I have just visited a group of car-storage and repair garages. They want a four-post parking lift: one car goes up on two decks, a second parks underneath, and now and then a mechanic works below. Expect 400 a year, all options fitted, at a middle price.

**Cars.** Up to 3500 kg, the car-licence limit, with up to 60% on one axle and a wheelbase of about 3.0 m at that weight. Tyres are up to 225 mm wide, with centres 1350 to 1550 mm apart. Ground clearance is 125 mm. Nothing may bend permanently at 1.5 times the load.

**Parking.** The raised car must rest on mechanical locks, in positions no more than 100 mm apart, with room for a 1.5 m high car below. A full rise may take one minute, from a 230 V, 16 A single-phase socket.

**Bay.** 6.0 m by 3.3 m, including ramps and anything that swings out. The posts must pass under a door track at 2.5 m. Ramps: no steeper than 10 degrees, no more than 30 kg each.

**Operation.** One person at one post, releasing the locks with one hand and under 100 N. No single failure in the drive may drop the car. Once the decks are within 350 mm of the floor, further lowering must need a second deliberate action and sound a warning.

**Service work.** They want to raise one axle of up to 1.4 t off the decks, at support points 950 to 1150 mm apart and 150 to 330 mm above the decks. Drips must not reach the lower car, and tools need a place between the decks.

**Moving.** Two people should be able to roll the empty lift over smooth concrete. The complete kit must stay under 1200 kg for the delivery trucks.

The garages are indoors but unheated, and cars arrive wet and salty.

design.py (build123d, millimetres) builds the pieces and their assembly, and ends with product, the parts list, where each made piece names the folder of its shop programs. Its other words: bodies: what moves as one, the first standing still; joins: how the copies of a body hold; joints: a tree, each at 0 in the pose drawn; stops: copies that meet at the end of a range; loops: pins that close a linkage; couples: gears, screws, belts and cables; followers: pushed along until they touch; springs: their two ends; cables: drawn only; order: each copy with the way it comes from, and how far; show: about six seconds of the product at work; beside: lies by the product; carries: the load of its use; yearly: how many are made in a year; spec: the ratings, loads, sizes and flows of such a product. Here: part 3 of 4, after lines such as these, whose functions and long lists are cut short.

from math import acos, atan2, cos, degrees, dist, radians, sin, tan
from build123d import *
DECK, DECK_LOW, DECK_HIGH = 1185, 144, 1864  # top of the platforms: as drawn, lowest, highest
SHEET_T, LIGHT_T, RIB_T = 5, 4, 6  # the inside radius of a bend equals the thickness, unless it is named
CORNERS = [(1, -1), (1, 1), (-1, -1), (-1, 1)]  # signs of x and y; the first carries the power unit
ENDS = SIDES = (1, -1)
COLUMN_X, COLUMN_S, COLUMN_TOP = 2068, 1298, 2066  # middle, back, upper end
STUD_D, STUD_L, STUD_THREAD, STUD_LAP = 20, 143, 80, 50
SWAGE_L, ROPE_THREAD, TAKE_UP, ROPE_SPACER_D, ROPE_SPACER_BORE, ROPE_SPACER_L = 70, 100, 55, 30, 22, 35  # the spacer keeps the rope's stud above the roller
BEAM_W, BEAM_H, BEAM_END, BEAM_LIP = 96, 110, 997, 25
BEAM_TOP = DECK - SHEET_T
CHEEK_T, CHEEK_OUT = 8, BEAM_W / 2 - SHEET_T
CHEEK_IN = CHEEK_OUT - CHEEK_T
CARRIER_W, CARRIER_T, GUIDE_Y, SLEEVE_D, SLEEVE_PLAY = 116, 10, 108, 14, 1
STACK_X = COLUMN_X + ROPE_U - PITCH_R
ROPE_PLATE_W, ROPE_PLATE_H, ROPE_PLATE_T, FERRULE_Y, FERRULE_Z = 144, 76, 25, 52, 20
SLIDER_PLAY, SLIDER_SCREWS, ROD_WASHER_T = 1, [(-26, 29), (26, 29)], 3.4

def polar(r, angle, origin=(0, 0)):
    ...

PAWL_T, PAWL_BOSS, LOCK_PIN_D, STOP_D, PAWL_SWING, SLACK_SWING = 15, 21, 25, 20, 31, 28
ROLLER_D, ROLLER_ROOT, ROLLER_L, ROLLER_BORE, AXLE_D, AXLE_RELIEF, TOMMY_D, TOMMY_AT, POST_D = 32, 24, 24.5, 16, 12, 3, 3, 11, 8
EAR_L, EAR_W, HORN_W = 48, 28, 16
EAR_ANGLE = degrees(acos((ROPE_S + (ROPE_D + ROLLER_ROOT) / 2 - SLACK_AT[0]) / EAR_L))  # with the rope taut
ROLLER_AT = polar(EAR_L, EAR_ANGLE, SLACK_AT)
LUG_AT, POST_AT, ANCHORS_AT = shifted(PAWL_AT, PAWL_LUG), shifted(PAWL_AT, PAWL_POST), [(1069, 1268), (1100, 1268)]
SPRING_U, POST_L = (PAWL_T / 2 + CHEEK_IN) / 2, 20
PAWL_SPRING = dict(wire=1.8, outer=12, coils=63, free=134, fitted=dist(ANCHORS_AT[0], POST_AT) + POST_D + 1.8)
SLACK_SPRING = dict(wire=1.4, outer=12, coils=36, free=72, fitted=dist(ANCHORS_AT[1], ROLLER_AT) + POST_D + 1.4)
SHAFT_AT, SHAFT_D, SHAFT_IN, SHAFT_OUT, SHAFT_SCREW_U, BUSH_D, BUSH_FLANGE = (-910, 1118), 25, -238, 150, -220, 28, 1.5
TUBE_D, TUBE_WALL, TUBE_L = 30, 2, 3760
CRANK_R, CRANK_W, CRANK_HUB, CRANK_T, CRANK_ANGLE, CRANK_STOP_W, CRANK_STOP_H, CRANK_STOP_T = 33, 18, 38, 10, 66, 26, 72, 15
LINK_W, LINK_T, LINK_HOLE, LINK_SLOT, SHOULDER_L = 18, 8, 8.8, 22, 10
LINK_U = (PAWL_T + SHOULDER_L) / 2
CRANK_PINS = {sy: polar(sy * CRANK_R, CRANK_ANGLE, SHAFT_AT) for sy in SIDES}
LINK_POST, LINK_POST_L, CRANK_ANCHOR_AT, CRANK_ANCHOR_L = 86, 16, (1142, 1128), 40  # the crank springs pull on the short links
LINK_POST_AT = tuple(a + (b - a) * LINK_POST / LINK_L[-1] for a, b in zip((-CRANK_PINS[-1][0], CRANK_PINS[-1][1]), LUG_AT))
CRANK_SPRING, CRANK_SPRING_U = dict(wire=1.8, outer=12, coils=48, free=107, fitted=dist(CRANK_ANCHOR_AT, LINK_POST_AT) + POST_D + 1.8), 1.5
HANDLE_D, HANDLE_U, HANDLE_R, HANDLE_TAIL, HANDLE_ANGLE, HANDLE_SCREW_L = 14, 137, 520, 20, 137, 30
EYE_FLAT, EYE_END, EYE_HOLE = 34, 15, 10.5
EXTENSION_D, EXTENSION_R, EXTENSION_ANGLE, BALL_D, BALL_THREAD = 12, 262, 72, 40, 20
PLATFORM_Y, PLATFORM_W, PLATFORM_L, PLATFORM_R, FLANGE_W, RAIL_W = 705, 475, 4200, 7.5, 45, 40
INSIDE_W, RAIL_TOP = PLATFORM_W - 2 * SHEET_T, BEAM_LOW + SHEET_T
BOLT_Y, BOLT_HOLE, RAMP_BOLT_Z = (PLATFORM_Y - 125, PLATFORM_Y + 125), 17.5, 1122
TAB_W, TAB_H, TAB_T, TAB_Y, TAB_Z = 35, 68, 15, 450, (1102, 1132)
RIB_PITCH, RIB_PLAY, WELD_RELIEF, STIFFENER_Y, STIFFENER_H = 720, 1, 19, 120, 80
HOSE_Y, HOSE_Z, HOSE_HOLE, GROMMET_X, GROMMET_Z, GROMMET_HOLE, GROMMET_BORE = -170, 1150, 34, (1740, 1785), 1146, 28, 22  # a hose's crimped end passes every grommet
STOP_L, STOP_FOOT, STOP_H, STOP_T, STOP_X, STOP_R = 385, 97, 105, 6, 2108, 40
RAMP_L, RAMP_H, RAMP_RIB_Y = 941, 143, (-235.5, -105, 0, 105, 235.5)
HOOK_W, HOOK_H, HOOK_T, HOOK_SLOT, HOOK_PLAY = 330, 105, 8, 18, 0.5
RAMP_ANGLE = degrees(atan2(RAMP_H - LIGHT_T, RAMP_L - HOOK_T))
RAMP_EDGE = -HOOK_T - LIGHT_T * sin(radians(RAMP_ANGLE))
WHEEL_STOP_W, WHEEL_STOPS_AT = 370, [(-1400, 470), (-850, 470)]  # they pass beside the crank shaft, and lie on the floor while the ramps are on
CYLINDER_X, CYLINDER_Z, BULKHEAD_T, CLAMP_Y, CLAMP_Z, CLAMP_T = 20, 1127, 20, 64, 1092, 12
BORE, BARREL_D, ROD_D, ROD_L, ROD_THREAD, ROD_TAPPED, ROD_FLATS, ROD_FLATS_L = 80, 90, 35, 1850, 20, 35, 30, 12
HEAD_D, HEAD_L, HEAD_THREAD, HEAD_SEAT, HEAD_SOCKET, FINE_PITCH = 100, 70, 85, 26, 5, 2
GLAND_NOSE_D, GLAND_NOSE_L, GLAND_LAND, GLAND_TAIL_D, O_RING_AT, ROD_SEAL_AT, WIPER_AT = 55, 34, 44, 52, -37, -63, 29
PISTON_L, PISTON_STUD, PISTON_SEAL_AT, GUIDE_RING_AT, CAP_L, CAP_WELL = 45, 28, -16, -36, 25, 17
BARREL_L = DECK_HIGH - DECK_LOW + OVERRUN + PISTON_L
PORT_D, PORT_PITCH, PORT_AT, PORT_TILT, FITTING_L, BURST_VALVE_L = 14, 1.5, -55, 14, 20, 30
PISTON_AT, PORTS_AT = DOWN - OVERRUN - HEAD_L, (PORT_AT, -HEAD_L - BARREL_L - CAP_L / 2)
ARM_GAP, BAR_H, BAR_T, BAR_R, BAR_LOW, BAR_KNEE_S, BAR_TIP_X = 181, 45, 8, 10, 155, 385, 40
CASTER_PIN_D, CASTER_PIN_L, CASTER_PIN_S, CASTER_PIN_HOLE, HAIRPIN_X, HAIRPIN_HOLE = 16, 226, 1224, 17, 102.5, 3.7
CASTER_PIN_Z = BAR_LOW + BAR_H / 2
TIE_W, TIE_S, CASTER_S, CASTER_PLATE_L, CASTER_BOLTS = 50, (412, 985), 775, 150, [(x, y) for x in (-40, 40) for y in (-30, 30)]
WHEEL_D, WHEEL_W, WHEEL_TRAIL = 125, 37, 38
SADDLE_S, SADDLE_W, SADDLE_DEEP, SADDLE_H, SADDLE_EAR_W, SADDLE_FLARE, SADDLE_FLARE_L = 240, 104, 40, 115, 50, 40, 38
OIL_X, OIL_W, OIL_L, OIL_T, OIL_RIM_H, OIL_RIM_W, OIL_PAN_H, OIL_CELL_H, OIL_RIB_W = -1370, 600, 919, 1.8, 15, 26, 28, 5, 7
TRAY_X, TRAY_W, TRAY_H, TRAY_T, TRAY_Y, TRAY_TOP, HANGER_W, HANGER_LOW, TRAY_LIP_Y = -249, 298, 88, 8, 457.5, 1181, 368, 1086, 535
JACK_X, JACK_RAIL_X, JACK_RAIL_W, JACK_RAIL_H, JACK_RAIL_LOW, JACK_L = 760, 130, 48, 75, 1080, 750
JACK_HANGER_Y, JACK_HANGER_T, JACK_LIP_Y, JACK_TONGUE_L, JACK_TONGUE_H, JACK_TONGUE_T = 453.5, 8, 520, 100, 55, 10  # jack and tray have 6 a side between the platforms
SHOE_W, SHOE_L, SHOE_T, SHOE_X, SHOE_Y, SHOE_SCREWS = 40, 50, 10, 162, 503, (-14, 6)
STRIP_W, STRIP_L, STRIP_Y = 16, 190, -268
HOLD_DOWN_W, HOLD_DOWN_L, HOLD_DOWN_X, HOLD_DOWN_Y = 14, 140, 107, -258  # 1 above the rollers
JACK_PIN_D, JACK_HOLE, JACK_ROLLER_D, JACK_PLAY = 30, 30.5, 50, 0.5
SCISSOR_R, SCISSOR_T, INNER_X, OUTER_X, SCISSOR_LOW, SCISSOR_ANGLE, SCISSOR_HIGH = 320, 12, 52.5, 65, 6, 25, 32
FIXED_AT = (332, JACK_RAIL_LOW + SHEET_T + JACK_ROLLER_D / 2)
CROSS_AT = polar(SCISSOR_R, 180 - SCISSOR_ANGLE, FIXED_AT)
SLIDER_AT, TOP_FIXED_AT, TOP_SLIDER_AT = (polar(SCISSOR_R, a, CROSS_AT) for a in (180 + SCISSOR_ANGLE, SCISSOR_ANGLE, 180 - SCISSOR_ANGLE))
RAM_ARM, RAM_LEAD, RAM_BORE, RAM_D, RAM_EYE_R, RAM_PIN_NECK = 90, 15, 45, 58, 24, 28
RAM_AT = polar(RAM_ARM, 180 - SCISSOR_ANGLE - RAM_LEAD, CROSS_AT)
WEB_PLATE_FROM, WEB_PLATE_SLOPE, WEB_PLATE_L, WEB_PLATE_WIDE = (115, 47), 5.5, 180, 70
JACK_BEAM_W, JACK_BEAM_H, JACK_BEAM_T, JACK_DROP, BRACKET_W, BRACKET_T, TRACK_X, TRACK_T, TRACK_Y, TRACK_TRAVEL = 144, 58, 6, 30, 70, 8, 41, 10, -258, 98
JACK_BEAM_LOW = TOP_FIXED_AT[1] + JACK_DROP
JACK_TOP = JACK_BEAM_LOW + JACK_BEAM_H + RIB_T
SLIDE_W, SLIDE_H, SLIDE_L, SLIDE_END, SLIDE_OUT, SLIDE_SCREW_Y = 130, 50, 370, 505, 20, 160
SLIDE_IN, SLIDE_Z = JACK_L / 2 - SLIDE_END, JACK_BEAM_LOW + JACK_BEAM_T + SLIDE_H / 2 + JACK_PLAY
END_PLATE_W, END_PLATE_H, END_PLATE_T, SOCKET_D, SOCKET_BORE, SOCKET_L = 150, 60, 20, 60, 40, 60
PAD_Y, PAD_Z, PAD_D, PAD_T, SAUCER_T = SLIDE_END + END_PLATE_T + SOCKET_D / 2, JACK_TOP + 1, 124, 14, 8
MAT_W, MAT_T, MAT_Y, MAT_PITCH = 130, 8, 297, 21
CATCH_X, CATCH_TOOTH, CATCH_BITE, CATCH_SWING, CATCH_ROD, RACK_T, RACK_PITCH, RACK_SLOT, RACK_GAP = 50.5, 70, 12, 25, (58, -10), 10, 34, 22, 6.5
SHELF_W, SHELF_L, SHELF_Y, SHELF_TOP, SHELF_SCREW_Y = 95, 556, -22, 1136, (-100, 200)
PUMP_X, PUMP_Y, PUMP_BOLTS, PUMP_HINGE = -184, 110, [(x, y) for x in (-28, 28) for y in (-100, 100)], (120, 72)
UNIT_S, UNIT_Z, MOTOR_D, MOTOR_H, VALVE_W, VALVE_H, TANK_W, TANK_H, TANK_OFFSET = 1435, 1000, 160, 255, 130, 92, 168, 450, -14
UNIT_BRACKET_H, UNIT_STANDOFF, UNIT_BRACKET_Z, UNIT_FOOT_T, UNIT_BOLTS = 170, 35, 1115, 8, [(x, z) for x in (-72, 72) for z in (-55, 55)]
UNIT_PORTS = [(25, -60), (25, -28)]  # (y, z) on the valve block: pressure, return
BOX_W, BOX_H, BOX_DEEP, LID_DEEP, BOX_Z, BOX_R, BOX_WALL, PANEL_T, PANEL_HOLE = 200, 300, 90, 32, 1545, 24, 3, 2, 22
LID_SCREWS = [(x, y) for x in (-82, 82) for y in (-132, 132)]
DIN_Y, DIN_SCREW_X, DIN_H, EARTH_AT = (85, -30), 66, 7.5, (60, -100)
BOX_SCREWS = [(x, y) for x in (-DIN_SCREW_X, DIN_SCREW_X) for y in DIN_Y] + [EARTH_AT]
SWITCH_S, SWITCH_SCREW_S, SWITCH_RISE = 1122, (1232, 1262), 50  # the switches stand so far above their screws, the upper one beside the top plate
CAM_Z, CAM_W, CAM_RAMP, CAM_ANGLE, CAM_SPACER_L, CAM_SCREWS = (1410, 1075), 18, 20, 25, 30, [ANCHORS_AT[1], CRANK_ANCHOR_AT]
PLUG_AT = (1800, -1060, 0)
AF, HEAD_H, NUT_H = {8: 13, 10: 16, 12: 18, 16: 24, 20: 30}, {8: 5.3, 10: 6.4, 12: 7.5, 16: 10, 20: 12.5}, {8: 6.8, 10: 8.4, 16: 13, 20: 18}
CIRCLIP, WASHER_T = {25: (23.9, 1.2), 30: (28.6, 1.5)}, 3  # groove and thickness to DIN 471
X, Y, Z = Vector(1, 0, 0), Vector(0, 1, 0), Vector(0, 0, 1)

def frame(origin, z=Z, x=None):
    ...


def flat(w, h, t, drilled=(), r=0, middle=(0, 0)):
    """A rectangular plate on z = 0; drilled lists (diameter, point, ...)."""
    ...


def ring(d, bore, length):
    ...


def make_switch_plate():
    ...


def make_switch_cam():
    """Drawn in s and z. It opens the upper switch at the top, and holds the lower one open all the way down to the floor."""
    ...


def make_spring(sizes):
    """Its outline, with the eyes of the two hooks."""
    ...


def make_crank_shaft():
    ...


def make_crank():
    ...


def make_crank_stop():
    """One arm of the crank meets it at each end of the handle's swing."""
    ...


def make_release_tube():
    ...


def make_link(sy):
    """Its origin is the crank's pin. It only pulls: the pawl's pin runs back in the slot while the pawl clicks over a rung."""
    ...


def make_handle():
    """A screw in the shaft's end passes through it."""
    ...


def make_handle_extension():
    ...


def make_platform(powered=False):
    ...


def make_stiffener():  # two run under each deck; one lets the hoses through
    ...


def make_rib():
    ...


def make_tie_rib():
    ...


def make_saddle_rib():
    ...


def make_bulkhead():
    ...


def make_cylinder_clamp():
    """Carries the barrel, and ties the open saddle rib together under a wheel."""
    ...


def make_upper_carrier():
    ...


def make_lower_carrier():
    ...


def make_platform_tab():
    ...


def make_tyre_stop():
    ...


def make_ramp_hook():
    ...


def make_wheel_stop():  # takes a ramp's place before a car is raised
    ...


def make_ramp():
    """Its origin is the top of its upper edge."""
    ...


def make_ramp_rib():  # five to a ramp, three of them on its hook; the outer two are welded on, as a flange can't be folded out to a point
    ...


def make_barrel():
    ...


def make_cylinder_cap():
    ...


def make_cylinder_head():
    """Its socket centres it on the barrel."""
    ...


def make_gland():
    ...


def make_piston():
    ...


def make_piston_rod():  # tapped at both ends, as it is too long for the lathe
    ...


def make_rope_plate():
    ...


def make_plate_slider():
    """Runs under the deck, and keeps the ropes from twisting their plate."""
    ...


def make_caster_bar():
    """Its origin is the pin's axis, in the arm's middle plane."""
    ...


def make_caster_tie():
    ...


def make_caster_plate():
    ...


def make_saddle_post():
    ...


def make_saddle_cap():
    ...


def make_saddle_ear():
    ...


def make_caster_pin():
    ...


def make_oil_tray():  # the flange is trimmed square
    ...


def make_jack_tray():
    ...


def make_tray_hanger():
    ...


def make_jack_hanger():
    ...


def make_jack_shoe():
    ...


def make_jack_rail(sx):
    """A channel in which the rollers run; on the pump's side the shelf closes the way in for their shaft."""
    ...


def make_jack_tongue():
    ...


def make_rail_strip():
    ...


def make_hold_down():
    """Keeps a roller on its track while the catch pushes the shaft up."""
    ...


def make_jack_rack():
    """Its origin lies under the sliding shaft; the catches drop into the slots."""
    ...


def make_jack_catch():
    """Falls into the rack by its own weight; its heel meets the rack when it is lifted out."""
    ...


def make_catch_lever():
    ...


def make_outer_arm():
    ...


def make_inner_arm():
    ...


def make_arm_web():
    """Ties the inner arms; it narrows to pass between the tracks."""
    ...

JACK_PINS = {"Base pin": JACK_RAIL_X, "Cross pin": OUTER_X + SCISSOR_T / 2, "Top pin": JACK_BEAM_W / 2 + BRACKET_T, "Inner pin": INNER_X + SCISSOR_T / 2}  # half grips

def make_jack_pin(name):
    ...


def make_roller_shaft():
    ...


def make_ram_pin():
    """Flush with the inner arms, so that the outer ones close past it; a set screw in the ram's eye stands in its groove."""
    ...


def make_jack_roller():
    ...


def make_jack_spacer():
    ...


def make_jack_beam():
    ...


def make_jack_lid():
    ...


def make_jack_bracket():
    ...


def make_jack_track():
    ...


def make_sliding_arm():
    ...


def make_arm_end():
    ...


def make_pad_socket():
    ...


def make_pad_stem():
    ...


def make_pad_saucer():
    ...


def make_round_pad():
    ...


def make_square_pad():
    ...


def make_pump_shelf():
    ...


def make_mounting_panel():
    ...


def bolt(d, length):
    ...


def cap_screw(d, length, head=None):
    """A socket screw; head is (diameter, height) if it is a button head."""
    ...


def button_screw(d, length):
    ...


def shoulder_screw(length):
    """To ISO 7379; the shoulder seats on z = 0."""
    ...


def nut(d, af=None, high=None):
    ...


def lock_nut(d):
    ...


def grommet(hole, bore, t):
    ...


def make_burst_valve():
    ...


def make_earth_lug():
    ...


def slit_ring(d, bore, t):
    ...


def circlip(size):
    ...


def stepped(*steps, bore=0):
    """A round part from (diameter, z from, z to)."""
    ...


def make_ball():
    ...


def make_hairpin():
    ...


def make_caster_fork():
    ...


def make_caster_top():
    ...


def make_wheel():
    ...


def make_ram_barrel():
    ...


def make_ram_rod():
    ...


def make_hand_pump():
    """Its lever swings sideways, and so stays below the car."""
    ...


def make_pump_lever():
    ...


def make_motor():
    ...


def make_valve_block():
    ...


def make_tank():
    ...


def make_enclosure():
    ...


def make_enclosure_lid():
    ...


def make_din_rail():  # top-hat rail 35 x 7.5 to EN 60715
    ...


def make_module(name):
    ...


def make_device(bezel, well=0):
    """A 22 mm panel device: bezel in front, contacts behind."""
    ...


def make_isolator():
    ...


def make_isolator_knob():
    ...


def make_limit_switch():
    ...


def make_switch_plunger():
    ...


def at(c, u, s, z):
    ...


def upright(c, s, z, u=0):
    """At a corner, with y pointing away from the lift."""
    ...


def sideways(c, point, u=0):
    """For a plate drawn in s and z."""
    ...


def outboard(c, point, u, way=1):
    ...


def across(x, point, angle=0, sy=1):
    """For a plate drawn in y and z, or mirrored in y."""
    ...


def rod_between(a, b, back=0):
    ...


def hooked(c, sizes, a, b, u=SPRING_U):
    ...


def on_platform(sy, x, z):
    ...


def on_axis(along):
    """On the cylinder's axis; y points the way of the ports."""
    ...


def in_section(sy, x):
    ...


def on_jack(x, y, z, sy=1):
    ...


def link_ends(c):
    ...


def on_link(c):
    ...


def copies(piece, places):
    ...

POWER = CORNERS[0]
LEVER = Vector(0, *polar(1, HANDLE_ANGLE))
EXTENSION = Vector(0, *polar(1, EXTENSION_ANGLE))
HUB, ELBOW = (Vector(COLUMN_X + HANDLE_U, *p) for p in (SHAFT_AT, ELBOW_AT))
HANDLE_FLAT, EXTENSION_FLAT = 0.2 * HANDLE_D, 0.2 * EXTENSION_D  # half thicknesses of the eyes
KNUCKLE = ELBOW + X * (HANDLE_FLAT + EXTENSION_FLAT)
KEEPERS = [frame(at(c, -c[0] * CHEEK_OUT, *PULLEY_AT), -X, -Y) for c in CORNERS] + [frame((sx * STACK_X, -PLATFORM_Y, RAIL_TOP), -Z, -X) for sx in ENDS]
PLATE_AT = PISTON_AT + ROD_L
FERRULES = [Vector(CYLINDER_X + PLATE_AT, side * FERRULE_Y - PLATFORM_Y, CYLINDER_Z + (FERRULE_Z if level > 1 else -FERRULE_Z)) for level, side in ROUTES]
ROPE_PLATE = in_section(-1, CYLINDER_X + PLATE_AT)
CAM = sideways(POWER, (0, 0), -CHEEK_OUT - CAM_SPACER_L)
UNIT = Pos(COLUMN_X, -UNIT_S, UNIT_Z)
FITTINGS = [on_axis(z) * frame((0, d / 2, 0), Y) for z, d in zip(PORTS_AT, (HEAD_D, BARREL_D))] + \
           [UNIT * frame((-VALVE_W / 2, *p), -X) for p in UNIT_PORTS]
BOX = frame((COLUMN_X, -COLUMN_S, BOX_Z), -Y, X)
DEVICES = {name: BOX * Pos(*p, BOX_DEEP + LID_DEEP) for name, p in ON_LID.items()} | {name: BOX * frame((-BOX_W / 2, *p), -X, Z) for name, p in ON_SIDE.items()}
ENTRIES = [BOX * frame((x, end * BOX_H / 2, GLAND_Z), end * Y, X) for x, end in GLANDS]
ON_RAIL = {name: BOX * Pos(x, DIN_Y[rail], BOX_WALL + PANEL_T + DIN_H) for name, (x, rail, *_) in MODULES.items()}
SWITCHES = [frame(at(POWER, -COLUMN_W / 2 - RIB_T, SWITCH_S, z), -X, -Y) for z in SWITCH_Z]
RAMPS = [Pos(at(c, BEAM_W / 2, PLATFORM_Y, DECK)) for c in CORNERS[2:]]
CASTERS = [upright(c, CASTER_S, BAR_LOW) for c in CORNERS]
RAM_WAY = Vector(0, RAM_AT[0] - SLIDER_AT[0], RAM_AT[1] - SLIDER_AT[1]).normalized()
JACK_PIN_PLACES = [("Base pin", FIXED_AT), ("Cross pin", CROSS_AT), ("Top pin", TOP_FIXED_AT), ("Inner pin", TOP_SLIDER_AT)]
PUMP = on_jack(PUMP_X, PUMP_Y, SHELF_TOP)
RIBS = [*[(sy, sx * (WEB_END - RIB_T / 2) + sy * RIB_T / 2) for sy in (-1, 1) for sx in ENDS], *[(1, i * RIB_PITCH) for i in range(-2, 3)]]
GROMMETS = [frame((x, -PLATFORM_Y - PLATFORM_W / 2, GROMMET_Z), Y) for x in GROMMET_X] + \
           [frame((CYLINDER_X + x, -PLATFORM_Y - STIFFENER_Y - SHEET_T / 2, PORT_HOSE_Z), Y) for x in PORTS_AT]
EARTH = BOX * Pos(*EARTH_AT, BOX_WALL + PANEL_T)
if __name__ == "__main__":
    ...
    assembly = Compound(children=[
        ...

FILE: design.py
        *copies(shoulder_screw(POST_L), [outboard(c, POST_AT, PAWL_T / 2) for c in CORNERS]),  # Spring post
        *copies(shoulder_screw(POST_L), [outboard(c, p, CHEEK_IN, -1) for c in CORNERS for p in ANCHORS_AT]),  # Spring anchor

        *copies(make_spring(PAWL_SPRING), [hooked(c, PAWL_SPRING, ANCHORS_AT[0], POST_AT) for c in CORNERS]),  # Pawl spring
        *copies(make_spring(SLACK_SPRING), [hooked(c, SLACK_SPRING, ANCHORS_AT[1], ROLLER_AT) for c in CORNERS]),  # Slack spring

        *copies(make_crank_shaft(), [frame((sx * COLUMN_X, *SHAFT_AT), sx * X, LEVER.cross(X)) for sx in ENDS]),  # Crank shaft
        *copies(make_crank(), [across(sx * (COLUMN_X + LINK_U + (SHOULDER_L + CRANK_T) / 2), SHAFT_AT, CRANK_ANGLE) for sx in ENDS]),  # Crank
        *copies(make_crank_stop(), [frame((sx * (COLUMN_X + CHEEK_OUT - CRANK_STOP_W / 2), CRANK_PINS[1][0] + CRANK_W / 2, SHAFT_AT[1]), Y, X) for sx in ENDS]),  # Crank stop

        *copies(stepped((BUSH_D + 0.06, -10, 0), (35, 0, BUSH_FLANGE), bore=SHAFT_D + 0.1), [frame((sx * (COLUMN_X + BEAM_W / 2), *SHAFT_AT), sx * X) for sx in ENDS]),  # Shaft bush

        *copies(circlip(SHAFT_D), [frame((sx * (COLUMN_X + BEAM_W / 2 + BUSH_FLANGE + 0.35), *SHAFT_AT), sx * X) for sx in ENDS]),  # Shaft circlip
        frame((0, *SHAFT_AT), X, LEVER.cross(X)) * make_release_tube(),  # Release tube-1
        *copies(cap_screw(8, 30), [frame(Vector(sx * (COLUMN_X + SHAFT_SCREW_U), *SHAFT_AT) - LEVER * TUBE_D / 2, -LEVER) for sx in ENDS]),  # Tube screw
        *copies(make_link(-1), map(on_link, CORNERS[::2])),  # Short link
        *copies(make_link(1), map(on_link, CORNERS[1::2])),  # Long link
        *copies(shoulder_screw(SHOULDER_L), [frame(link_ends(c)[0] + c[0] * X * SHOULDER_L / 2, -c[0] * X) for c in CORNERS]),  # Crank screw
        *copies(shoulder_screw(SHOULDER_L), [frame(link_ends(c)[1] - c[0] * X * SHOULDER_L / 2, c[0] * X) for c in CORNERS]),  # Pawl screw
        *copies(shoulder_screw(LINK_POST_L), [outboard(c, LINK_POST_AT, LINK_U - LINK_T / 2, -1) for c in CORNERS[::2]]),  # Link post
        *copies(shoulder_screw(CRANK_ANCHOR_L), [outboard(c, CRANK_ANCHOR_AT, CHEEK_IN, -1) for c in CORNERS[::2]]),  # Crank anchor
        *copies(make_spring(CRANK_SPRING), [hooked(c, CRANK_SPRING, CRANK_ANCHOR_AT, LINK_POST_AT, CRANK_SPRING_U) for c in CORNERS[::2]]),  # Crank spring
        rod_between(ELBOW, HUB, EYE_END) * make_handle(),  # Handle-1
        frame(HUB + X * (SHAFT_OUT - HANDLE_U), X) * cap_screw(6, HANDLE_SCREW_L),  # Handle screw-1
        frame(KNUCKLE - EXTENSION * EYE_END, EXTENSION, X) * make_handle_extension(),  # Handle extension-1
        frame(KNUCKLE + X * EXTENSION_FLAT, X) * cap_screw(10, 25),  # Elbow screw-1
        frame(ELBOW - X * HANDLE_FLAT, -X) * lock_nut(10),  # Elbow nut-1
        frame(KNUCKLE + EXTENSION * (EXTENSION_R - BALL_THREAD), EXTENSION) * make_ball(),  # Ball-1

        on_platform(-1, 0, DECK) * make_platform(powered=True),  # Power platform-1
        on_platform(1, 0, DECK) * make_platform(),  # Platform-1
        *copies(make_stiffener(), [frame((0, sy * PLATFORM_Y + y * STIFFENER_Y, BEAM_TOP), -Y, X) for sy in (-1, 1) for y in SIDES]),  # Stiffener
        *copies(make_rib(), [in_section(*rib) for rib in RIBS]),  # Rib
        *copies(make_tie_rib(), [in_section(-1, i * RIB_PITCH) for i in (1, 2)]),  # Tie rib
        *copies(make_saddle_rib(), [in_section(-1, -i * RIB_PITCH) for i in (1, 2)]),  # Saddle rib
        in_section(-1, CYLINDER_X) * make_bulkhead(),  # Bulkhead-1
        *copies(make_upper_carrier(), [on_platform(-1, sx * STACK_X, BEAM_TOP - CARRIER_T) for sx in ENDS]),  # Upper carrier
        *copies(make_lower_carrier(), [on_platform(-1, sx * STACK_X, RAIL_TOP) for sx in ENDS]),  # Lower carrier
        *copies(make_platform_tab(), [across(c[0] * (COLUMN_X - CHEEK_OUT), (c[1] * TAB_Y, sum(TAB_Z) / 2), 0, -c[0]) for c in CORNERS]),  # Platform tab
        *copies(bolt(10, 25), [outboard(c, (TAB_Y, z), -CHEEK_OUT - TAB_T, -1) for c in CORNERS for z in TAB_Z]),  # Tab bolt
        *copies(make_tyre_stop(), [Pos(STOP_X, c[1] * PLATFORM_Y, DECK) for c in CORNERS[:2]]),  # Tyre stop
        *copies(ring(30, 17, WASHER_T), washers := [upright(c, y, DECK + STOP_T * (c[0] > 0)) for c in CORNERS for y in BOLT_Y]),  # Washer
        *copies(bolt(16, 35), [p * Pos(0, 0, WASHER_T) for p in washers[:4]]),  # Stop bolt
        *copies(bolt(16, 30), [p * Pos(0, 0, WASHER_T) for p in washers[4:]]),  # Platform bolt
        *copies(make_ramp_hook(), [p * frame((0, 0, 0), -X, -Y) for p in RAMPS]),  # Ramp hook
        *copies(make_ramp(), [p * Pos(RAMP_EDGE, 0) * Rot(0, -RAMP_ANGLE, 0) for p in RAMPS]),  # Ramp
        *copies(make_ramp_rib(), [p * frame((0, y, 0), -Y, X) for p in RAMPS for y in RAMP_RIB_Y]),  # Ramp rib
        *copies(bolt(16, 35), [outboard(c, (y, RAMP_BOLT_Z), BEAM_W / 2 + HOOK_T + HOOK_PLAY) for c in CORNERS[2:] for y in BOLT_Y]),  # Ramp bolt
        *copies(make_wheel_stop(), map(Pos, WHEEL_STOPS_AT)),  # Wheel stop

        on_axis(-HEAD_L - BARREL_L) * make_barrel(),  # Barrel-1
        on_axis(-HEAD_L - BARREL_L) * make_cylinder_cap(),  # Cylinder cap-1
        on_axis(0) * make_cylinder_head(),  # Cylinder head-1
        on_axis(0) * make_gland(),  # Gland-1
        on_axis(BULKHEAD_T) * ring(75, GLAND_NOSE_D, 11),  # Gland nut-1
        on_axis(O_RING_AT) * Torus((74 + 3.5) / 2, 3.5 / 2),  # Gland seal-1
        on_axis(ROD_SEAL_AT) * ring(ROD_D + 10, ROD_D - 1.2, 7),  # Rod seal-1
        on_axis(WIPER_AT) * ring(ROD_D + 8.2, ROD_D - 1, 5),  # Wiper-1
        on_axis(PISTON_AT) * make_piston(),  # Piston-1
        on_axis(PISTON_AT + PISTON_SEAL_AT) * ring(BORE + 1.2, BORE - 10, 7),  # Piston seal-1
        on_axis(PISTON_AT + GUIDE_RING_AT) * slit_ring(BORE - 0.1, BORE - 3, 10),  # Guide ring-1
        on_axis(PISTON_AT) * make_piston_rod(),  # Piston rod-1
        ROPE_PLATE * make_rope_plate(),  # Rope plate-1
        ROPE_PLATE * Pos(0, 0, ROPE_PLATE_T) * make_plate_slider(),  # Plate slider-1
        *copies(shoulder_screw(SHOE_T), [ROPE_PLATE * Pos(*p, ROPE_PLATE_T) for p in SLIDER_SCREWS]),  # Slider screw
        on_axis(PLATE_AT + ROPE_PLATE_T) * ring(30.7, 21.4, ROD_WASHER_T),  # Rod washer-1
        on_axis(PLATE_AT + ROPE_PLATE_T + ROD_WASHER_T) * bolt(20, 60),  # Rod bolt-1
        *copies(stepped((28, -28, 0), (STUD_D, 0, ROPE_PLATE_T)), [frame(p, X) for p in FERRULES]),  # Ferrule
        *copies(make_cylinder_clamp(), clamps := [in_section(-1, RIB_T - i * RIB_PITCH) for i in (1, 2)]),  # Cylinder clamp
        *copies(bolt(12, 20), [p * frame((y * CLAMP_Y, CLAMP_Z - CYLINDER_Z, -RIB_T), -Z) for p in clamps for y in SIDES]),  # Clamp bolt
        FITTINGS[0] * make_burst_valve(),  # Burst valve-1
        *copies(stepped((PORT_D, -9, 0), (19, 0, 8), (PORT_D, 8, FITTING_L), bore=6), FITTINGS[1:]),  # Hose fitting
        *copies(grommet(GROMMET_HOLE, GROMMET_BORE, SHEET_T), GROMMETS),  # Grommet
        *copies(grommet(HOSE_HOLE, 28, RIB_T), [frame((i * RIB_PITCH, HOSE_Y - PLATFORM_Y, HOSE_Z), X) for i in (-2, -1, 1, 2)]),  # Rib grommet
        frame((CYLINDER_X, HOSE_Y - PLATFORM_Y, HOSE_Z), X) * grommet(HOSE_HOLE, 28, BULKHEAD_T),  # Bulkhead grommet-1

        *copies(make_caster_bar(), [upright(c, CASTER_PIN_S, CASTER_PIN_Z) * Rot(0, a, 0) for c in CORNERS for a in (0, 180)]),  # Caster bar
        *copies(make_caster_tie(), [upright(c, s, BAR_LOW + BAR_H - RIB_T) for c in CORNERS for s in TIE_S]),  # Caster tie
        *copies(make_caster_plate(), CASTERS),  # Caster plate
        *copies(make_saddle_post(), [upright(c, SADDLE_S, BAR_LOW) for c in CORNERS]),  # Saddle post
        *copies(make_saddle_cap(), [upright(c, SADDLE_S, BAR_LOW + SADDLE_H) for c in CORNERS]),  # Saddle cap
        *copies(make_saddle_ear(), [upright(c, SADDLE_S, BAR_LOW) * Rot(0, 0, a) for c in CORNERS for a in (0, 180)]),  # Saddle ear
        *copies(make_caster_top(), CASTERS),  # Caster top
        *copies(make_caster_fork(), CASTERS),  # Caster fork
        *copies(make_wheel(), [outboard(c, (CASTER_S + WHEEL_TRAIL, WHEEL_D / 2), 0) for c in CORNERS]),  # Wheel
        *copies(ring(24, 8.4, 2), [p * Pos(*q, BAR_T) for p in CASTERS for q in CASTER_BOLTS]),  # Caster washer
        *copies(bolt(8, 25), [p * Pos(*q, BAR_T + 2) for p in CASTERS for q in CASTER_BOLTS]),  # Caster bolt
        *copies(lock_nut(8), [p * frame((*q, -3), -Z) for p in CASTERS for q in CASTER_BOLTS]),  # Caster nut
        *copies(make_caster_pin(), [sideways(c, (CASTER_PIN_S, CASTER_PIN_Z)) for c in CORNERS]),  # Caster pin
        *copies(make_hairpin(), [frame(at(c, u * HAIRPIN_X, CASTER_PIN_S, CASTER_PIN_Z), -c[1] * X, c[1] * Y) for c in CORNERS for u in SIDES]),  # Hairpin

        Pos(OIL_X, 0, RAIL_TOP) * make_oil_tray(),  # Oil tray-1
        Pos(TRAY_X, 0, TRAY_TOP) * make_jack_tray(),  # Jack tray-1
        *copies(make_tray_hanger(), [frame((TRAY_X, 0, DECK), Z, sy * X) for sy in SIDES]),  # Tray hanger

        on_jack(0, 0, JACK_RAIL_LOW) * make_jack_rail(1),  # Jack rail-1
        on_jack(0, 0, JACK_RAIL_LOW) * make_jack_rail(-1),  # Pump rail-1
        *copies(make_jack_hanger(), hangers := [on_jack(0, 0, DECK, sy) for sy in SIDES]),  # Jack hanger
        *copies(make_jack_shoe(), shoes := [p * Pos(x * SHOE_X, SHOE_Y) for p in hangers for x in SIDES]),  # Jack shoe
        *copies(button_screw(4, 16), [p * Pos(0, y, SHOE_T + JACK_HANGER_T) for p in shoes for y in SHOE_SCREWS]),  # Shoe screw
        *copies(make_jack_tongue(), [across(JACK_X + sx * (JACK_RAIL_X - SHEET_T), (sy * (JACK_HANGER_Y - JACK_TONGUE_L / 2), JACK_RAIL_LOW + JACK_RAIL_H / 2), 0, -sx) for sx in SIDES for sy in SIDES]),  # Jack tongue
        *copies(make_rail_strip(), [on_jack(sx * (JACK_RAIL_X - JACK_RAIL_W + STRIP_W / 2), STRIP_Y, JACK_RAIL_LOW + JACK_RAIL_H) for sx in SIDES]),  # Rail strip
        *copies(make_hold_down(), [frame((JACK_X + sx * HOLD_DOWN_X, HOLD_DOWN_Y - HOLD_DOWN_L / 2, JACK_RAIL_LOW + JACK_RAIL_H - SHEET_T - HOLD_DOWN_W / 2), Y, X) for sx in SIDES]),  # Hold down
        on_jack(0, SLIDER_AT[0], JACK_RAIL_LOW) * make_jack_rack(),  # Jack rack-1
        *copies(make_jack_catch(), [across(JACK_X + sx * CATCH_X, SLIDER_AT, 0, -1) for sx in SIDES]),  # Jack catch
        on_jack(0, SLIDER_AT[0] - CATCH_ROD[0], SLIDER_AT[1] + CATCH_ROD[1]) * make_catch_lever(),  # Catch lever-1
        *copies(make_outer_arm(), [across(JACK_X + sx * OUTER_X, CROSS_AT, SCISSOR_ANGLE) for sx in SIDES]),  # Outer arm
        *copies(make_inner_arm(), [across(JACK_X + sx * INNER_X, CROSS_AT, SCISSOR_ANGLE, -1) for sx in SIDES]),  # Inner arm
        across(JACK_X, CROSS_AT, SCISSOR_ANGLE, -1) * Pos(WEB_PLATE_FROM) * Rot(0, 0, -WEB_PLATE_SLOPE) * Rot(-90, 0, 0) * make_arm_web(),  # Arm web-1
        across(JACK_X, FIXED_AT) * make_jack_pin("Base pin"),  # Base pin-1
        across(JACK_X, CROSS_AT) * make_jack_pin("Cross pin"),  # Cross pin-1
        across(JACK_X, TOP_FIXED_AT) * make_jack_pin("Top pin"),  # Top pin-1
        across(JACK_X, TOP_SLIDER_AT) * make_jack_pin("Inner pin"),  # Inner pin-1
        across(JACK_X, RAM_AT) * make_ram_pin(),  # Ram pin-1

        frame(Vector(JACK_X, *RAM_AT) + RAM_WAY * RAM_EYE_R, RAM_WAY) * stepped((8, -10, 0)),  # Ram screw-1

        *copies(circlip(30), [across(JACK_X + sx * (JACK_PINS[name] + JACK_PLAY + 0.05), p, 0, sx) for name, p in JACK_PIN_PLACES for sx in SIDES]),  # Jack circlip
        across(JACK_X, SLIDER_AT) * make_roller_shaft(),  # Roller shaft-1
        *copies(make_jack_roller(), [across(JACK_X + sx * (OUTER_X + SCISSOR_T / 2 + JACK_PLAY), SLIDER_AT, 0, sx) for sx in SIDES]),  # Jack roller
        *copies(make_jack_spacer(), [across(JACK_X + sx * (INNER_X + SCISSOR_T / 2 + JACK_PLAY), FIXED_AT, 0, sx) for sx in SIDES]),  # Jack spacer
        frame((JACK_X, *SLIDER_AT), RAM_WAY, X) * make_ram_barrel(),  # Ram barrel-1
        frame((JACK_X, *RAM_AT), RAM_WAY, X) * make_ram_rod(),  # Ram rod-1
        on_jack(0, 0, JACK_BEAM_LOW) * make_jack_beam(),  # Jack beam-1
        on_jack(0, 0, JACK_TOP - RIB_T) * make_jack_lid(),  # Jack lid-1
        *copies(make_jack_bracket(), [across(JACK_X + sx * (JACK_BEAM_W + BRACKET_T) / 2, TOP_FIXED_AT) for sx in SIDES]),  # Jack bracket
        *copies(make_jack_track(), [across(JACK_X + sx * TRACK_X, (TRACK_Y, TOP_SLIDER_AT[1])) for sx in SIDES]),  # Jack track
        *copies(make_square_pad(), [on_jack(0, sy * MAT_Y, JACK_TOP) for sy in SIDES]),  # Square pad
        *copies(make_sliding_arm(), slides := [frame((JACK_X, sy * (SLIDE_END - SLIDE_L), SLIDE_Z), sy * Y, -sy * X) for sy in SIDES]),  # Sliding arm
        *copies(make_arm_end(), [p * Pos(0, 0, SLIDE_L) for p in slides]),  # Arm end
        *copies(button_screw(8, 12), [frame((JACK_X, sy * SLIDE_SCREW_Y, SLIDE_Z - SLIDE_H / 2), -Z) for sy in SIDES]),  # Arm screw
        *copies(nut(8, 14, 6.5), [on_jack(0, sy * SLIDE_SCREW_Y, SLIDE_Z - SLIDE_H / 2 + LIGHT_T) for sy in SIDES]),  # Arm nut
        *copies(make_pad_socket(), [on_jack(0, sy * PAD_Y, PAD_Z - SOCKET_L) for sy in SIDES]),  # Pad socket
        *copies(make_pad_stem(), [on_jack(0, sy * PAD_Y, PAD_Z - SOCKET_L) for sy in SIDES]),  # Pad stem
        *copies(make_pad_saucer(), [on_jack(0, sy * PAD_Y, PAD_Z) for sy in SIDES]),  # Pad saucer
        *copies(make_round_pad(), [on_jack(0, sy * PAD_Y, PAD_Z + SAUCER_T) for sy in SIDES]),  # Round pad
        on_jack(-JACK_RAIL_X, SHELF_Y, SHELF_TOP) * make_pump_shelf(),  # Pump shelf-1
        *copies(cap_screw(5, 12), [frame((JACK_X - JACK_RAIL_X - RIB_T, y, FIXED_AT[1]), -X) for y in SHELF_SCREW_Y]),  # Shelf screw
        PUMP * make_hand_pump(),  # Hand pump-1
        PUMP * Pos(0, *PUMP_HINGE) * make_pump_lever(),  # Pump lever-1
        *copies(cap_screw(6, 12), [PUMP * Pos(*p, 5) for p in PUMP_BOLTS]),  # Pump screw

        UNIT * make_motor(),  # Motor-1
        UNIT * frame((0, -118, 140), -Y, X) * flat(136, 144, 9, r=4),  # Terminal cover-1
        UNIT * make_valve_block(),  # Valve block-1
        UNIT * Pos(0, TANK_OFFSET, -VALVE_H) * make_tank(),  # Tank-1
        UNIT * frame((15, TANK_OFFSET + 22.5 - TANK_W / 2, -VALVE_H - 27.5), (0, -55, 45)) * ring(42, 0, 20),  # Filler cap-1
        *copies(bolt(8, 25), feet := [frame(at(POWER, x, COLUMN_S + UNIT_STANDOFF + UNIT_FOOT_T, UNIT_BRACKET_Z + z), -Y) for x, z in UNIT_BOLTS]),  # Unit bolt
        *copies(lock_nut(8), [p * frame((0, 0, -UNIT_FOOT_T - SHEET_T), -Z) for p in feet]),  # Unit nut
        BOX * make_enclosure(),  # Enclosure-1
        BOX * Pos(0, 0, BOX_DEEP + LID_DEEP) * make_enclosure_lid(),  # Enclosure lid-1
        *copies(cap_screw(4, 20), [BOX * Pos(*p, BOX_DEEP + 8) for p in LID_SCREWS]),  # Lid screw
        BOX * Pos(0, 0, BOX_WALL) * make_mounting_panel(),  # Mounting panel-1
        *copies(make_din_rail(), [BOX * Pos(0, y, BOX_WALL + PANEL_T) for y in DIN_Y]),  # DIN rail
        *copies(button_screw(4, 10), [BOX * Pos(*p, BOX_WALL + PANEL_T + 1) for p in BOX_SCREWS[:4]]),  # Box screw
        BOX * Pos(*EARTH_AT) * ring(8, 4.3, BOX_WALL),  # Earth spacer-1
        EARTH * make_earth_lug(),  # Earth lug-1
        EARTH * Pos(0, 0, 1.6) * button_screw(4, 12),  # Earth screw-1
        ON_RAIL["Transformer"] * make_module("Transformer"),  # Transformer-1
        ON_RAIL["Contactor"] * make_module("Contactor"),  # Contactor-1
        ON_RAIL["Thermal relay"] * make_module("Thermal relay"),  # Thermal relay-1
        ON_RAIL["Terminal strip"] * make_module("Terminal strip"),  # Terminal strip-1
        ON_RAIL["Transformer fuse"] * make_module("Transformer fuse"),  # Transformer fuse-1
        ON_RAIL["Motor fuse"] * make_module("Motor fuse"),  # Motor fuse-1
        ON_RAIL["Control fuse"] * make_module("Control fuse"),  # Control fuse-1
        DEVICES["Lamp"] * make_device(14),  # Lamp-1
        DEVICES["Buzzer"] * make_device(10),  # Buzzer-1
        *copies(make_device(11, 9), [DEVICES[name] for name in ("Up", "Down", "Bypass")]),  # Push button
        *copies(ring(22.5, 0, 8), [DEVICES[name] * Pos(0, 0, 6) for name in ("Up", "Down", "Bypass")]),  # Button cap
        DEVICES["Isolator"] * make_isolator(),  # Isolator-1
        DEVICES["Isolator"] * Pos(0, 0, 8) * make_isolator_knob(),  # Isolator knob-1
        *copies(stepped((PANEL_HOLE, -10, 0), (27, 0, 6), (23, 6, 20), bore=10), ENTRIES),  # Cable gland
        *copies(ring(28, PANEL_HOLE, 5), [p * Pos(0, 0, -BOX_WALL - 5) for p in (*DEVICES.values(), *ENTRIES)]),  # Panel nut
        *copies(make_switch_plate(), [p * Pos(0, 0, -RIB_T) for p in SWITCHES]),  # Switch plate
        *copies(cap_screw(4, 10), [p * Pos(s - SWITCH_S, -SWITCH_RISE) for p in SWITCHES for s in SWITCH_SCREW_S]),  # Switch screw
        *copies(make_limit_switch(), SWITCHES),  # Limit switch
        *copies(make_switch_plunger(), SWITCHES),  # Switch plunger
        *copies(nut(12, high=6), SWITCHES),  # Switch nut
        CAM * make_switch_cam(),  # Switch cam-1
        *copies(ring(12, 6.4, CAM_SPACER_L), [CAM * Pos(*p, -CAM_SPACER_L) for p in CAM_SCREWS]),  # Cam spacer
        *copies(button_screw(6, 40), [CAM * Pos(*p, LIGHT_T) for p in CAM_SCREWS]),  # Cam screw
        Pos(PLUG_AT) * flat(70, 40, 36, r=12),  # Plug-1
    ])


# Materials and finishes

S235, S355, C45, CRMO = "mild steel S235", "structural steel S355", "steel C45", "alloy steel 42CrMo4"  # the S355 that is bent is S355MC, which takes a radius of one thickness
GREY, LIGHT, PALE, VIOLET = "#a9a9a9 paint", "#c4c4c4 paint", "#ececec paint", "#8583a8 paint"
ZINC, YELLOW = "zinc steel", "#c4bc28 paint"
MADE = {
    (S235, GREY): "Power column, Column, Unit bracket, Caster bar, Saddle post, Saddle ear, Jack track, Pump shelf, Hold down",
    (S235, LIGHT): "Beam web, Strap, Crank stop, Platform tab, Ramp rib",
    (S235, PALE): "Base plate, Top plate, Caster tie, Caster plate, Saddle cap, Jack tongue",
    (S235, ZINC): "Switch plate, Keeper, Corner spacer, Stack spacer, Guide sleeve, Lock spacer, Jack spacer, Pad stem, Pad saucer, Mounting panel, Rope spacer, Switch cam",
    (S235, VIOLET): "Arm web",
    (S235, YELLOW): "Rail strip, Jack bracket",
    (S235, "#c8202a paint"): "Arm end, Pad socket",
    (S235, "#c4f5c6 paint"): "Jack lid",
    (S355, "#62d67c paint"): "Sliding arm",
    (S355, "#c8202a paint"): "Catch lever",
    (S355, "#b4b2c0 paint"): "Tyre stop, Wheel stop",
    (S355, GREY): "Jack rail, Pump rail, Jack rack, Jack beam",
    (S355, PALE): "Jack tray, Tray hanger, Jack hanger",
    (S355, LIGHT): "Front beam, Rear beam, Cheek, Stop pin, Power platform, Platform, Stiffener, Rib, Saddle rib, Bulkhead, Cylinder clamp, "
                   "Upper carrier, Lower carrier, Ramp, Ramp hook, Tie rib, Release tube, Long link",
    (S355, VIOLET): "Outer arm, Inner arm, Jack catch",
    (S355, ZINC): "Ladder, Ladder stud, Crank shaft, Crank, Short link, Rope plate, Caster pin",
    (S355, "#23234a paint"): "Barrel, Cylinder cap, Cylinder head",
    (C45, "blackened steel"): "Pulley",
    (C45, ZINC): "Rope roller, Roller axle, Jack roller, Ladder guide",
    (C45, "chrome"): "Piston rod",
    (CRMO, "chrome"): "Corner pin, Stack pin",
    (CRMO, ZINC): "Lock pin, Base pin, Cross pin, Top pin, Inner pin, Ram pin, Roller shaft, Handle, Handle extension",
    (CRMO, "steel"): "Piston",
    (CRMO, YELLOW): "Pawl, Slack lock",
    ("ductile iron", "cast iron"): "Gland",
    ("spring steel", "blackened steel"): "Pawl spring, Slack spring, Crank spring",
    ("PA6", "#303030 plastic"): "Slide block",
    ("ABS", "#6e6e6e plastic"): "Pulley cover",
    ("HDPE", "#f4f4f4 plastic"): "Oil tray",
    ("acetal (POM)", "white plastic"): "Jack shoe, Plate slider",
    ("rubber NBR", "black rubber"): "Round pad, Square pad",
}
# Threads without a lock nut or a second nut are set with threadlocker, which is listed as no join
STANDARD = {"Ladder nut": "ISO4032 M20", "Rope nut": "ISO4032 M20", "Block screw": "ISO4762 M8x12", "Cover screw": "ISO7380 M4x10", "Keeper screw": "ISO4762 M6x12",
            "Rope guide": "ISO4017 M10x110", "Block washer": "ISO7089 M8", "Tube screw": "ISO4762 M8x30", "Handle screw": "ISO4762 M6x30",
            "Elbow screw": "ISO4762 M10x25", "Elbow nut": "ISO7040 M10", "Tab bolt": "ISO4017 M10x25", "Washer": "ISO7089 M16", "Stop bolt": "ISO4017 M16x35",
            "Platform bolt": "ISO4017 M16x30", "Ramp bolt": "ISO4017 M16x35", "Gland seal": "ORING 74x3.5", "Rod bolt": "ISO4017 M20x60", "Clamp bolt": "ISO4017 M12x20",
            "Caster bolt": "ISO4017 M8x25", "Caster nut": "ISO7040 M8", "Shoe screw": "ISO7380 M4x16", "Arm screw": "ISO7380 M8x12", "Shelf screw": "ISO4762 M5x12",
            "Pump screw": "ISO4762 M6x12", "Unit bolt": "ISO4017 M8x25", "Unit nut": "ISO7040 M8", "Lid screw": "ISO4762 M4x20", "Box screw": "ISO7380 M4x10",
            "Earth screw": "ISO7380 M4x12", "Switch screw": "ISO4762 M4x10", "Switch nut": "ISO4035 M12x1",
            "Ramp lock nut": "ISO4035 M16", "Cam screw": "ISO7380 M6x40", "Ram screw": "ISO4026 M8x10"}


def thread(male, d, pitch, start, end):
    start, end = (p if isinstance(p, tuple) else (0, 0, p) for p in (start, end))
    return {"male": male, "d": d, "pitch": pitch, "from": start, "to": end}


def unit(name, material, finish, *threads, **words):
    return {"bought": name, "material": material, "finish": finish, **({"threads": threads} if threads else {}), **words}


CASTER = "heavy swivel castor, top plate 100 x 85, 125 x 37 nylon, 450 kg"
POWER_UNIT = "hydraulic power unit 230 V 2.2 kW, 10 l/min, 12 l tank, with check, relief and 24 V lowering valves"
RAM, HAND_PUMP = "single-acting hydraulic actuator 45/30 x 72, eye ends for 30 mm pins, 700 bar", "compact hydraulic hand pump with side lever, 0.3 l tank, 700 bar, with check and release valves"
BUTTON, ISOLATOR, LIMIT = "industrial push button 22 mm, momentary, flush, 2 NO (1-2, 3-4)", "main switch 32 A 230 V, 2-pole, plate 64 x 64", "limit switch 10 A, 1 NC, roller plunger, M12 x 1"
PANEL_THREAD = thread(True, PANEL_HOLE, 1.5, -1, -10)
BOUGHT = {
    **dict.fromkeys(["Platform nut", "Ramp nut"], unit("weld nut DIN 929 M16", "steel", LIGHT, thread(False, 16, 2, 0, NUT_H[16]))),
    **dict.fromkeys(["Lower shim", "Upper shim"], unit("shim washer 40 x 50 x 2, DIN 988", "steel", "steel")),
    **{name: unit(f"shaft circlip DIN 471 {d} x {CIRCLIP[d][1]}", "spring steel", "blackened steel")
       for name, d in (("Lock circlip", LOCK_PIN_D), ("Shaft circlip", SHAFT_D), ("Jack circlip", JACK_PIN_D))},
    **{name: unit(f"shoulder screw 8 x {length}, M6, ISO 7379, 12.9", "alloy steel 12.9", "blackened steel", thread(True, 6, 1, -2.6, -11))
       for name, length in (("Crank screw", SHOULDER_L), ("Pawl screw", SHOULDER_L), ("Spring post", POST_L), ("Spring anchor", POST_L),
                            ("Link post", LINK_POST_L), ("Crank anchor", CRANK_ANCHOR_L), ("Slider screw", SHOE_T))},
    **dict.fromkeys(["Caster top", "Caster fork"], unit(CASTER, "steel", ZINC)),
    "Wheel": unit(CASTER, "PA6", "#6a6a6a plastic"),
    "Arm nut": unit("weld nut DIN 929 M8", "steel", "steel", thread(False, 8, 1.25, 0, 6.5)),
    "Hairpin": unit("R-clip 3.2 mm, for 12 to 16 mm pin, DIN11024, zinc-plated", "spring steel", ZINC, flexible=True),
    "Rope stud": unit("swaged stud M20 on 10 mm wire rope", "steel", ZINC, thread(True, STUD_D, 2.5, SWAGE_L, SWAGE_L + ROPE_THREAD)),
    "Ferrule": unit("swaged shouldered ferrule on 10 mm wire rope", "steel", ZINC),
    "Pulley bush": unit("wrapped composite bush 40 x 44 x 18, lined with bronze and PTFE, runs dry", "bronze", "bronze"),
    "Rod washer": unit("wedge-lock washer pair M20, DIN 25201", "steel", ZINC),
    "Caster washer": unit("large washer ISO7093 M8, zinc-plated steel", "steel", ZINC),
    "Cam spacer": unit("aluminium round spacer M6 x 30, plain, outside 12", "aluminium", "aluminium"),
    "Shaft bush": unit("flanged composite bush 25 x 28 x 11.5, flange 35", "bronze", "bronze"),
    "Ball": unit("ball knob 40 mm, M12, black", "bakelite", "black plastic", thread(False, EXTENSION_D, 1.75, 0, BALL_THREAD)),
    "Gland nut": unit("shaft nut KM11, M55 x 2", "steel", ZINC, thread(False, GLAND_NOSE_D, FINE_PITCH, 0, 11)),
    "Rod seal": unit("hydraulic rod seal 35 x 45 x 7, polyurethane u-cup, 400 bar", "TPU", "blue plastic"),
    "Piston seal": unit("hydraulic piston seal 70 x 80 x 7, polyurethane u-cup, 400 bar", "TPU", "blue plastic"),
    "Wiper": unit("press-in wiper ring 35 x 43 x 5", "rubber NBR", "black rubber"),
    "Guide ring": unit("split guide ring 77 x 80 x 10", "PTFE", "brown plastic", flexible=True),
    "Hose fitting": unit("hose adapter, taper stud M14 x 1.5 to DIN 3852 C, set with thread sealant", "steel", ZINC, thread(True, PORT_D, PORT_PITCH, 0, -9)),
    "Burst valve": unit("hose-burst valve, shuts at 15 l/min, 350 bar, taper stud M14 x 1.5, set with thread sealant", "steel", ZINC, thread(True, PORT_D, PORT_PITCH, 0, -9)),
    **{name: unit(f"snap-in rubber bush {size}", "rubber NBR", "black rubber")
       for name, size in (("Grommet", "28 x 22, 5 mm wall"), ("Rib grommet", "34 x 28, 6 mm wall"), ("Bulkhead grommet", "34 x 28, 20 mm wall"))},
    "Ram barrel": unit(RAM, "steel", VIOLET),
    "Ram rod": unit(RAM, "steel", "chrome", thread(False, 8, 1.25, JACK_HOLE / 2, RAM_EYE_R)),
    "Hand pump": unit(HAND_PUMP, "steel", "#77806a paint", grams=3200),
    "Pump lever": unit(HAND_PUMP, "steel", GREY),
    "Motor": unit(POWER_UNIT, "aluminium", "#9a9a9a paint", grams=14000),
    "Terminal cover": unit(POWER_UNIT, "ABS V0", "#5a524e plastic"),
    "Valve block": unit(POWER_UNIT, "aluminium", "aluminium", *[thread(False, PORT_D, PORT_PITCH, (-VALVE_W / 2, *p), (14 - VALVE_W / 2, *p)) for p in UNIT_PORTS]),
    "Tank": unit(POWER_UNIT, "HDPE", "#a67c5e plastic", grams=11000),
    "Filler cap": unit(POWER_UNIT, "HDPE", "#c9a184 plastic"),
    "Enclosure": unit("enclosure base 300 x 200 x 120, IP65", "ABS V0", "#9d9bbd plastic", *[thread(False, 4, 0.7, (*p, BOX_DEEP), (*p, BOX_DEEP - 20)) for p in LID_SCREWS]),
    "Enclosure lid": unit("enclosure lid 300 x 200, IP65", "ABS V0", "#9d9bbd plastic"),
    "DIN rail": unit("top-hat rail 35 x 7.5, EN 60715", "steel", ZINC),
    "Transformer": unit("control transformer 230 V to 24 V, 40 VA, for top-hat rail", "PA6 V0", "grey plastic", grams=900),
    "Contactor": unit("contactor 18 A, coil 24 V, for top-hat rail", "PA6 V0", "grey plastic"),
    "Thermal relay": unit("thermal overload relay 12 to 18 A, for top-hat rail", "PA6 V0", "grey plastic"),
    "Terminal strip": unit("terminal strip, 10 ways, 25 A, for top-hat rail", "PA6 V0", "grey plastic"),
    "Motor fuse": unit("fuse holder with 25 A fuse, for top-hat rail", "PA6 V0", "green plastic"),
    "Transformer fuse": unit("fuse holder with 315 mA slow fuse, for top-hat rail", "PA6 V0", "green plastic"),
    "Control fuse": unit("fuse holder with 3 A fuse, for top-hat rail", "PA6 V0", "green plastic"),
    "Earth spacer": unit("brass spacer 4.3 x 8 x 3", "brass", "brass"),
    "Earth lug": unit("bare ring terminal 2.5 mm2, M4", "copper", "steel"),
    "Lamp": unit("signal lamp 22 mm, LED, 24 V AC/DC", "PC", "white plastic", PANEL_THREAD),
    "Buzzer": unit("panel buzzer 22 mm, 24 V", "PA6", "red plastic", PANEL_THREAD),
    "Push button": unit(BUTTON, "PA6", "#303030 plastic", PANEL_THREAD),
    "Button cap": unit(BUTTON, "PC", "#1e7a3c plastic"),
    "Isolator": unit(ISOLATOR, "PA6 V0", "#d8c020 plastic", PANEL_THREAD),
    "Isolator knob": unit(ISOLATOR, "PA6", "#a01818 plastic"),
    "Cable gland": unit("cable gland M22 x 1.5", "PA6", "#8886a6 plastic", PANEL_THREAD),
    "Panel nut": unit("panel nut M22 x 1.5", "PA6", "grey plastic", thread(False, PANEL_HOLE, 1.5, 0, 5)),
    "Limit switch": unit(LIMIT, "PBT-GF30 V0", "black plastic", thread(True, 12, 1, -8, 8)),
    "Switch plunger": unit(LIMIT, "steel", "steel"),

    "Plug": unit("mains plug 230 V 16 A, earthed", "PVC", "black plastic"),
}

PIECES = {name: {"folder": name.lower().replace(" ", "_"), "material": material, "finish": finish} for (material, finish), names in MADE.items() for name in names.split(", ")}
PIECES["Gland"]["threads"] = [thread(True, HEAD_THREAD, FINE_PITCH, -HEAD_SEAT, 0), thread(True, GLAND_NOSE_D, FINE_PITCH, BULKHEAD_T - 4, GLAND_NOSE_L)]
PIECES["Roller axle"]["threads"] = [thread(True, AXLE_D, 1.75, AXLE_RELIEF - PAWL_T / 2, PAWL_T / 2)]
PIECES["Slack lock"]["threads"] = [thread(False, AXLE_D, 1.75, *[(*polar(EAR_L, EAR_ANGLE + SLACK_SWING), z * PAWL_T / 2) for z in SIDES])]
PIECES["Cylinder head"]["threads"] = [thread(False, HEAD_THREAD, FINE_PITCH, 5 - HEAD_SEAT, 0)]
PIECES["Piston"]["threads"] = [thread(True, ROD_THREAD, 2.5, 5, PISTON_STUD)]
PIECES["Piston rod"]["threads"] = [thread(False, ROD_THREAD, 2.5, 0, ROD_TAPPED), thread(False, ROD_THREAD, 2.5, ROD_L - ROD_TAPPED, ROD_L)]


# Order of assembly, and the joins that each step makes
# A weldment's plates are welded wherever they meet, before it is coated and fitted out; one seam a plate is listed
# Each rope is laid in with its pulleys, and hoses and wires come last; being only drawn, they have no step

JOINS = []
LINKS = ["Short link-1", "Long link-1", "Short link-2", "Long link-2"]  # by corner


def of(name, k=0, n=1):
    """The n copies of a piece that belong to corner, end or side k."""
    return [f"{name}-{k * n + i + 1}" for i in range(n)]


def put(names, *path, to=(), by="weld", **words):
    """One step; path leads from the copies' place outward."""
    names = [names] if isinstance(names, str) else names
    JOINS.extend([a, b, by] for a in names for b in to)
    way = {"path": path} if len(path) > 1 else {"from": path[0].normalized(), "travel": path[0].length} if path else {}
    return [{"put": names, **way, **words}]


def group(name, steps, *path, **words):
    return [{"group": name, "steps": steps}] + put("@" + name, *path, **words)


def members(steps):
    return [name for step in steps for name in (members(step["steps"]) if "steps" in step else step["put"]) if name[0] != "@"]


def both_ways(name, k, way, **words):
    """Two copies that come from opposite sides."""
    return sum((put(copy, way * side, **words) for copy, side in zip(of(name, k, 2), SIDES)), [])


def pulley_steps(i, *path):
    bushed = put(of("Pulley", i)) + put(of("Pulley bush", i), 40 * (X if i < 4 else Z), to=of("Pulley", i), by="press")
    return put(of("Lower shim", i), *path) + group(f"pulley {i + 1}", bushed, *path)


def keeper_steps(i, pin):
    way, up = facing(KEEPERS[i], 1), facing(KEEPERS[i] * Rot(-90, 0, 0), 1)
    return put(pin, 130 * way) + put(of("Keeper", i), 15 * up, 60 * way) + put(of("Keeper screw", i, 2), 60 * way)
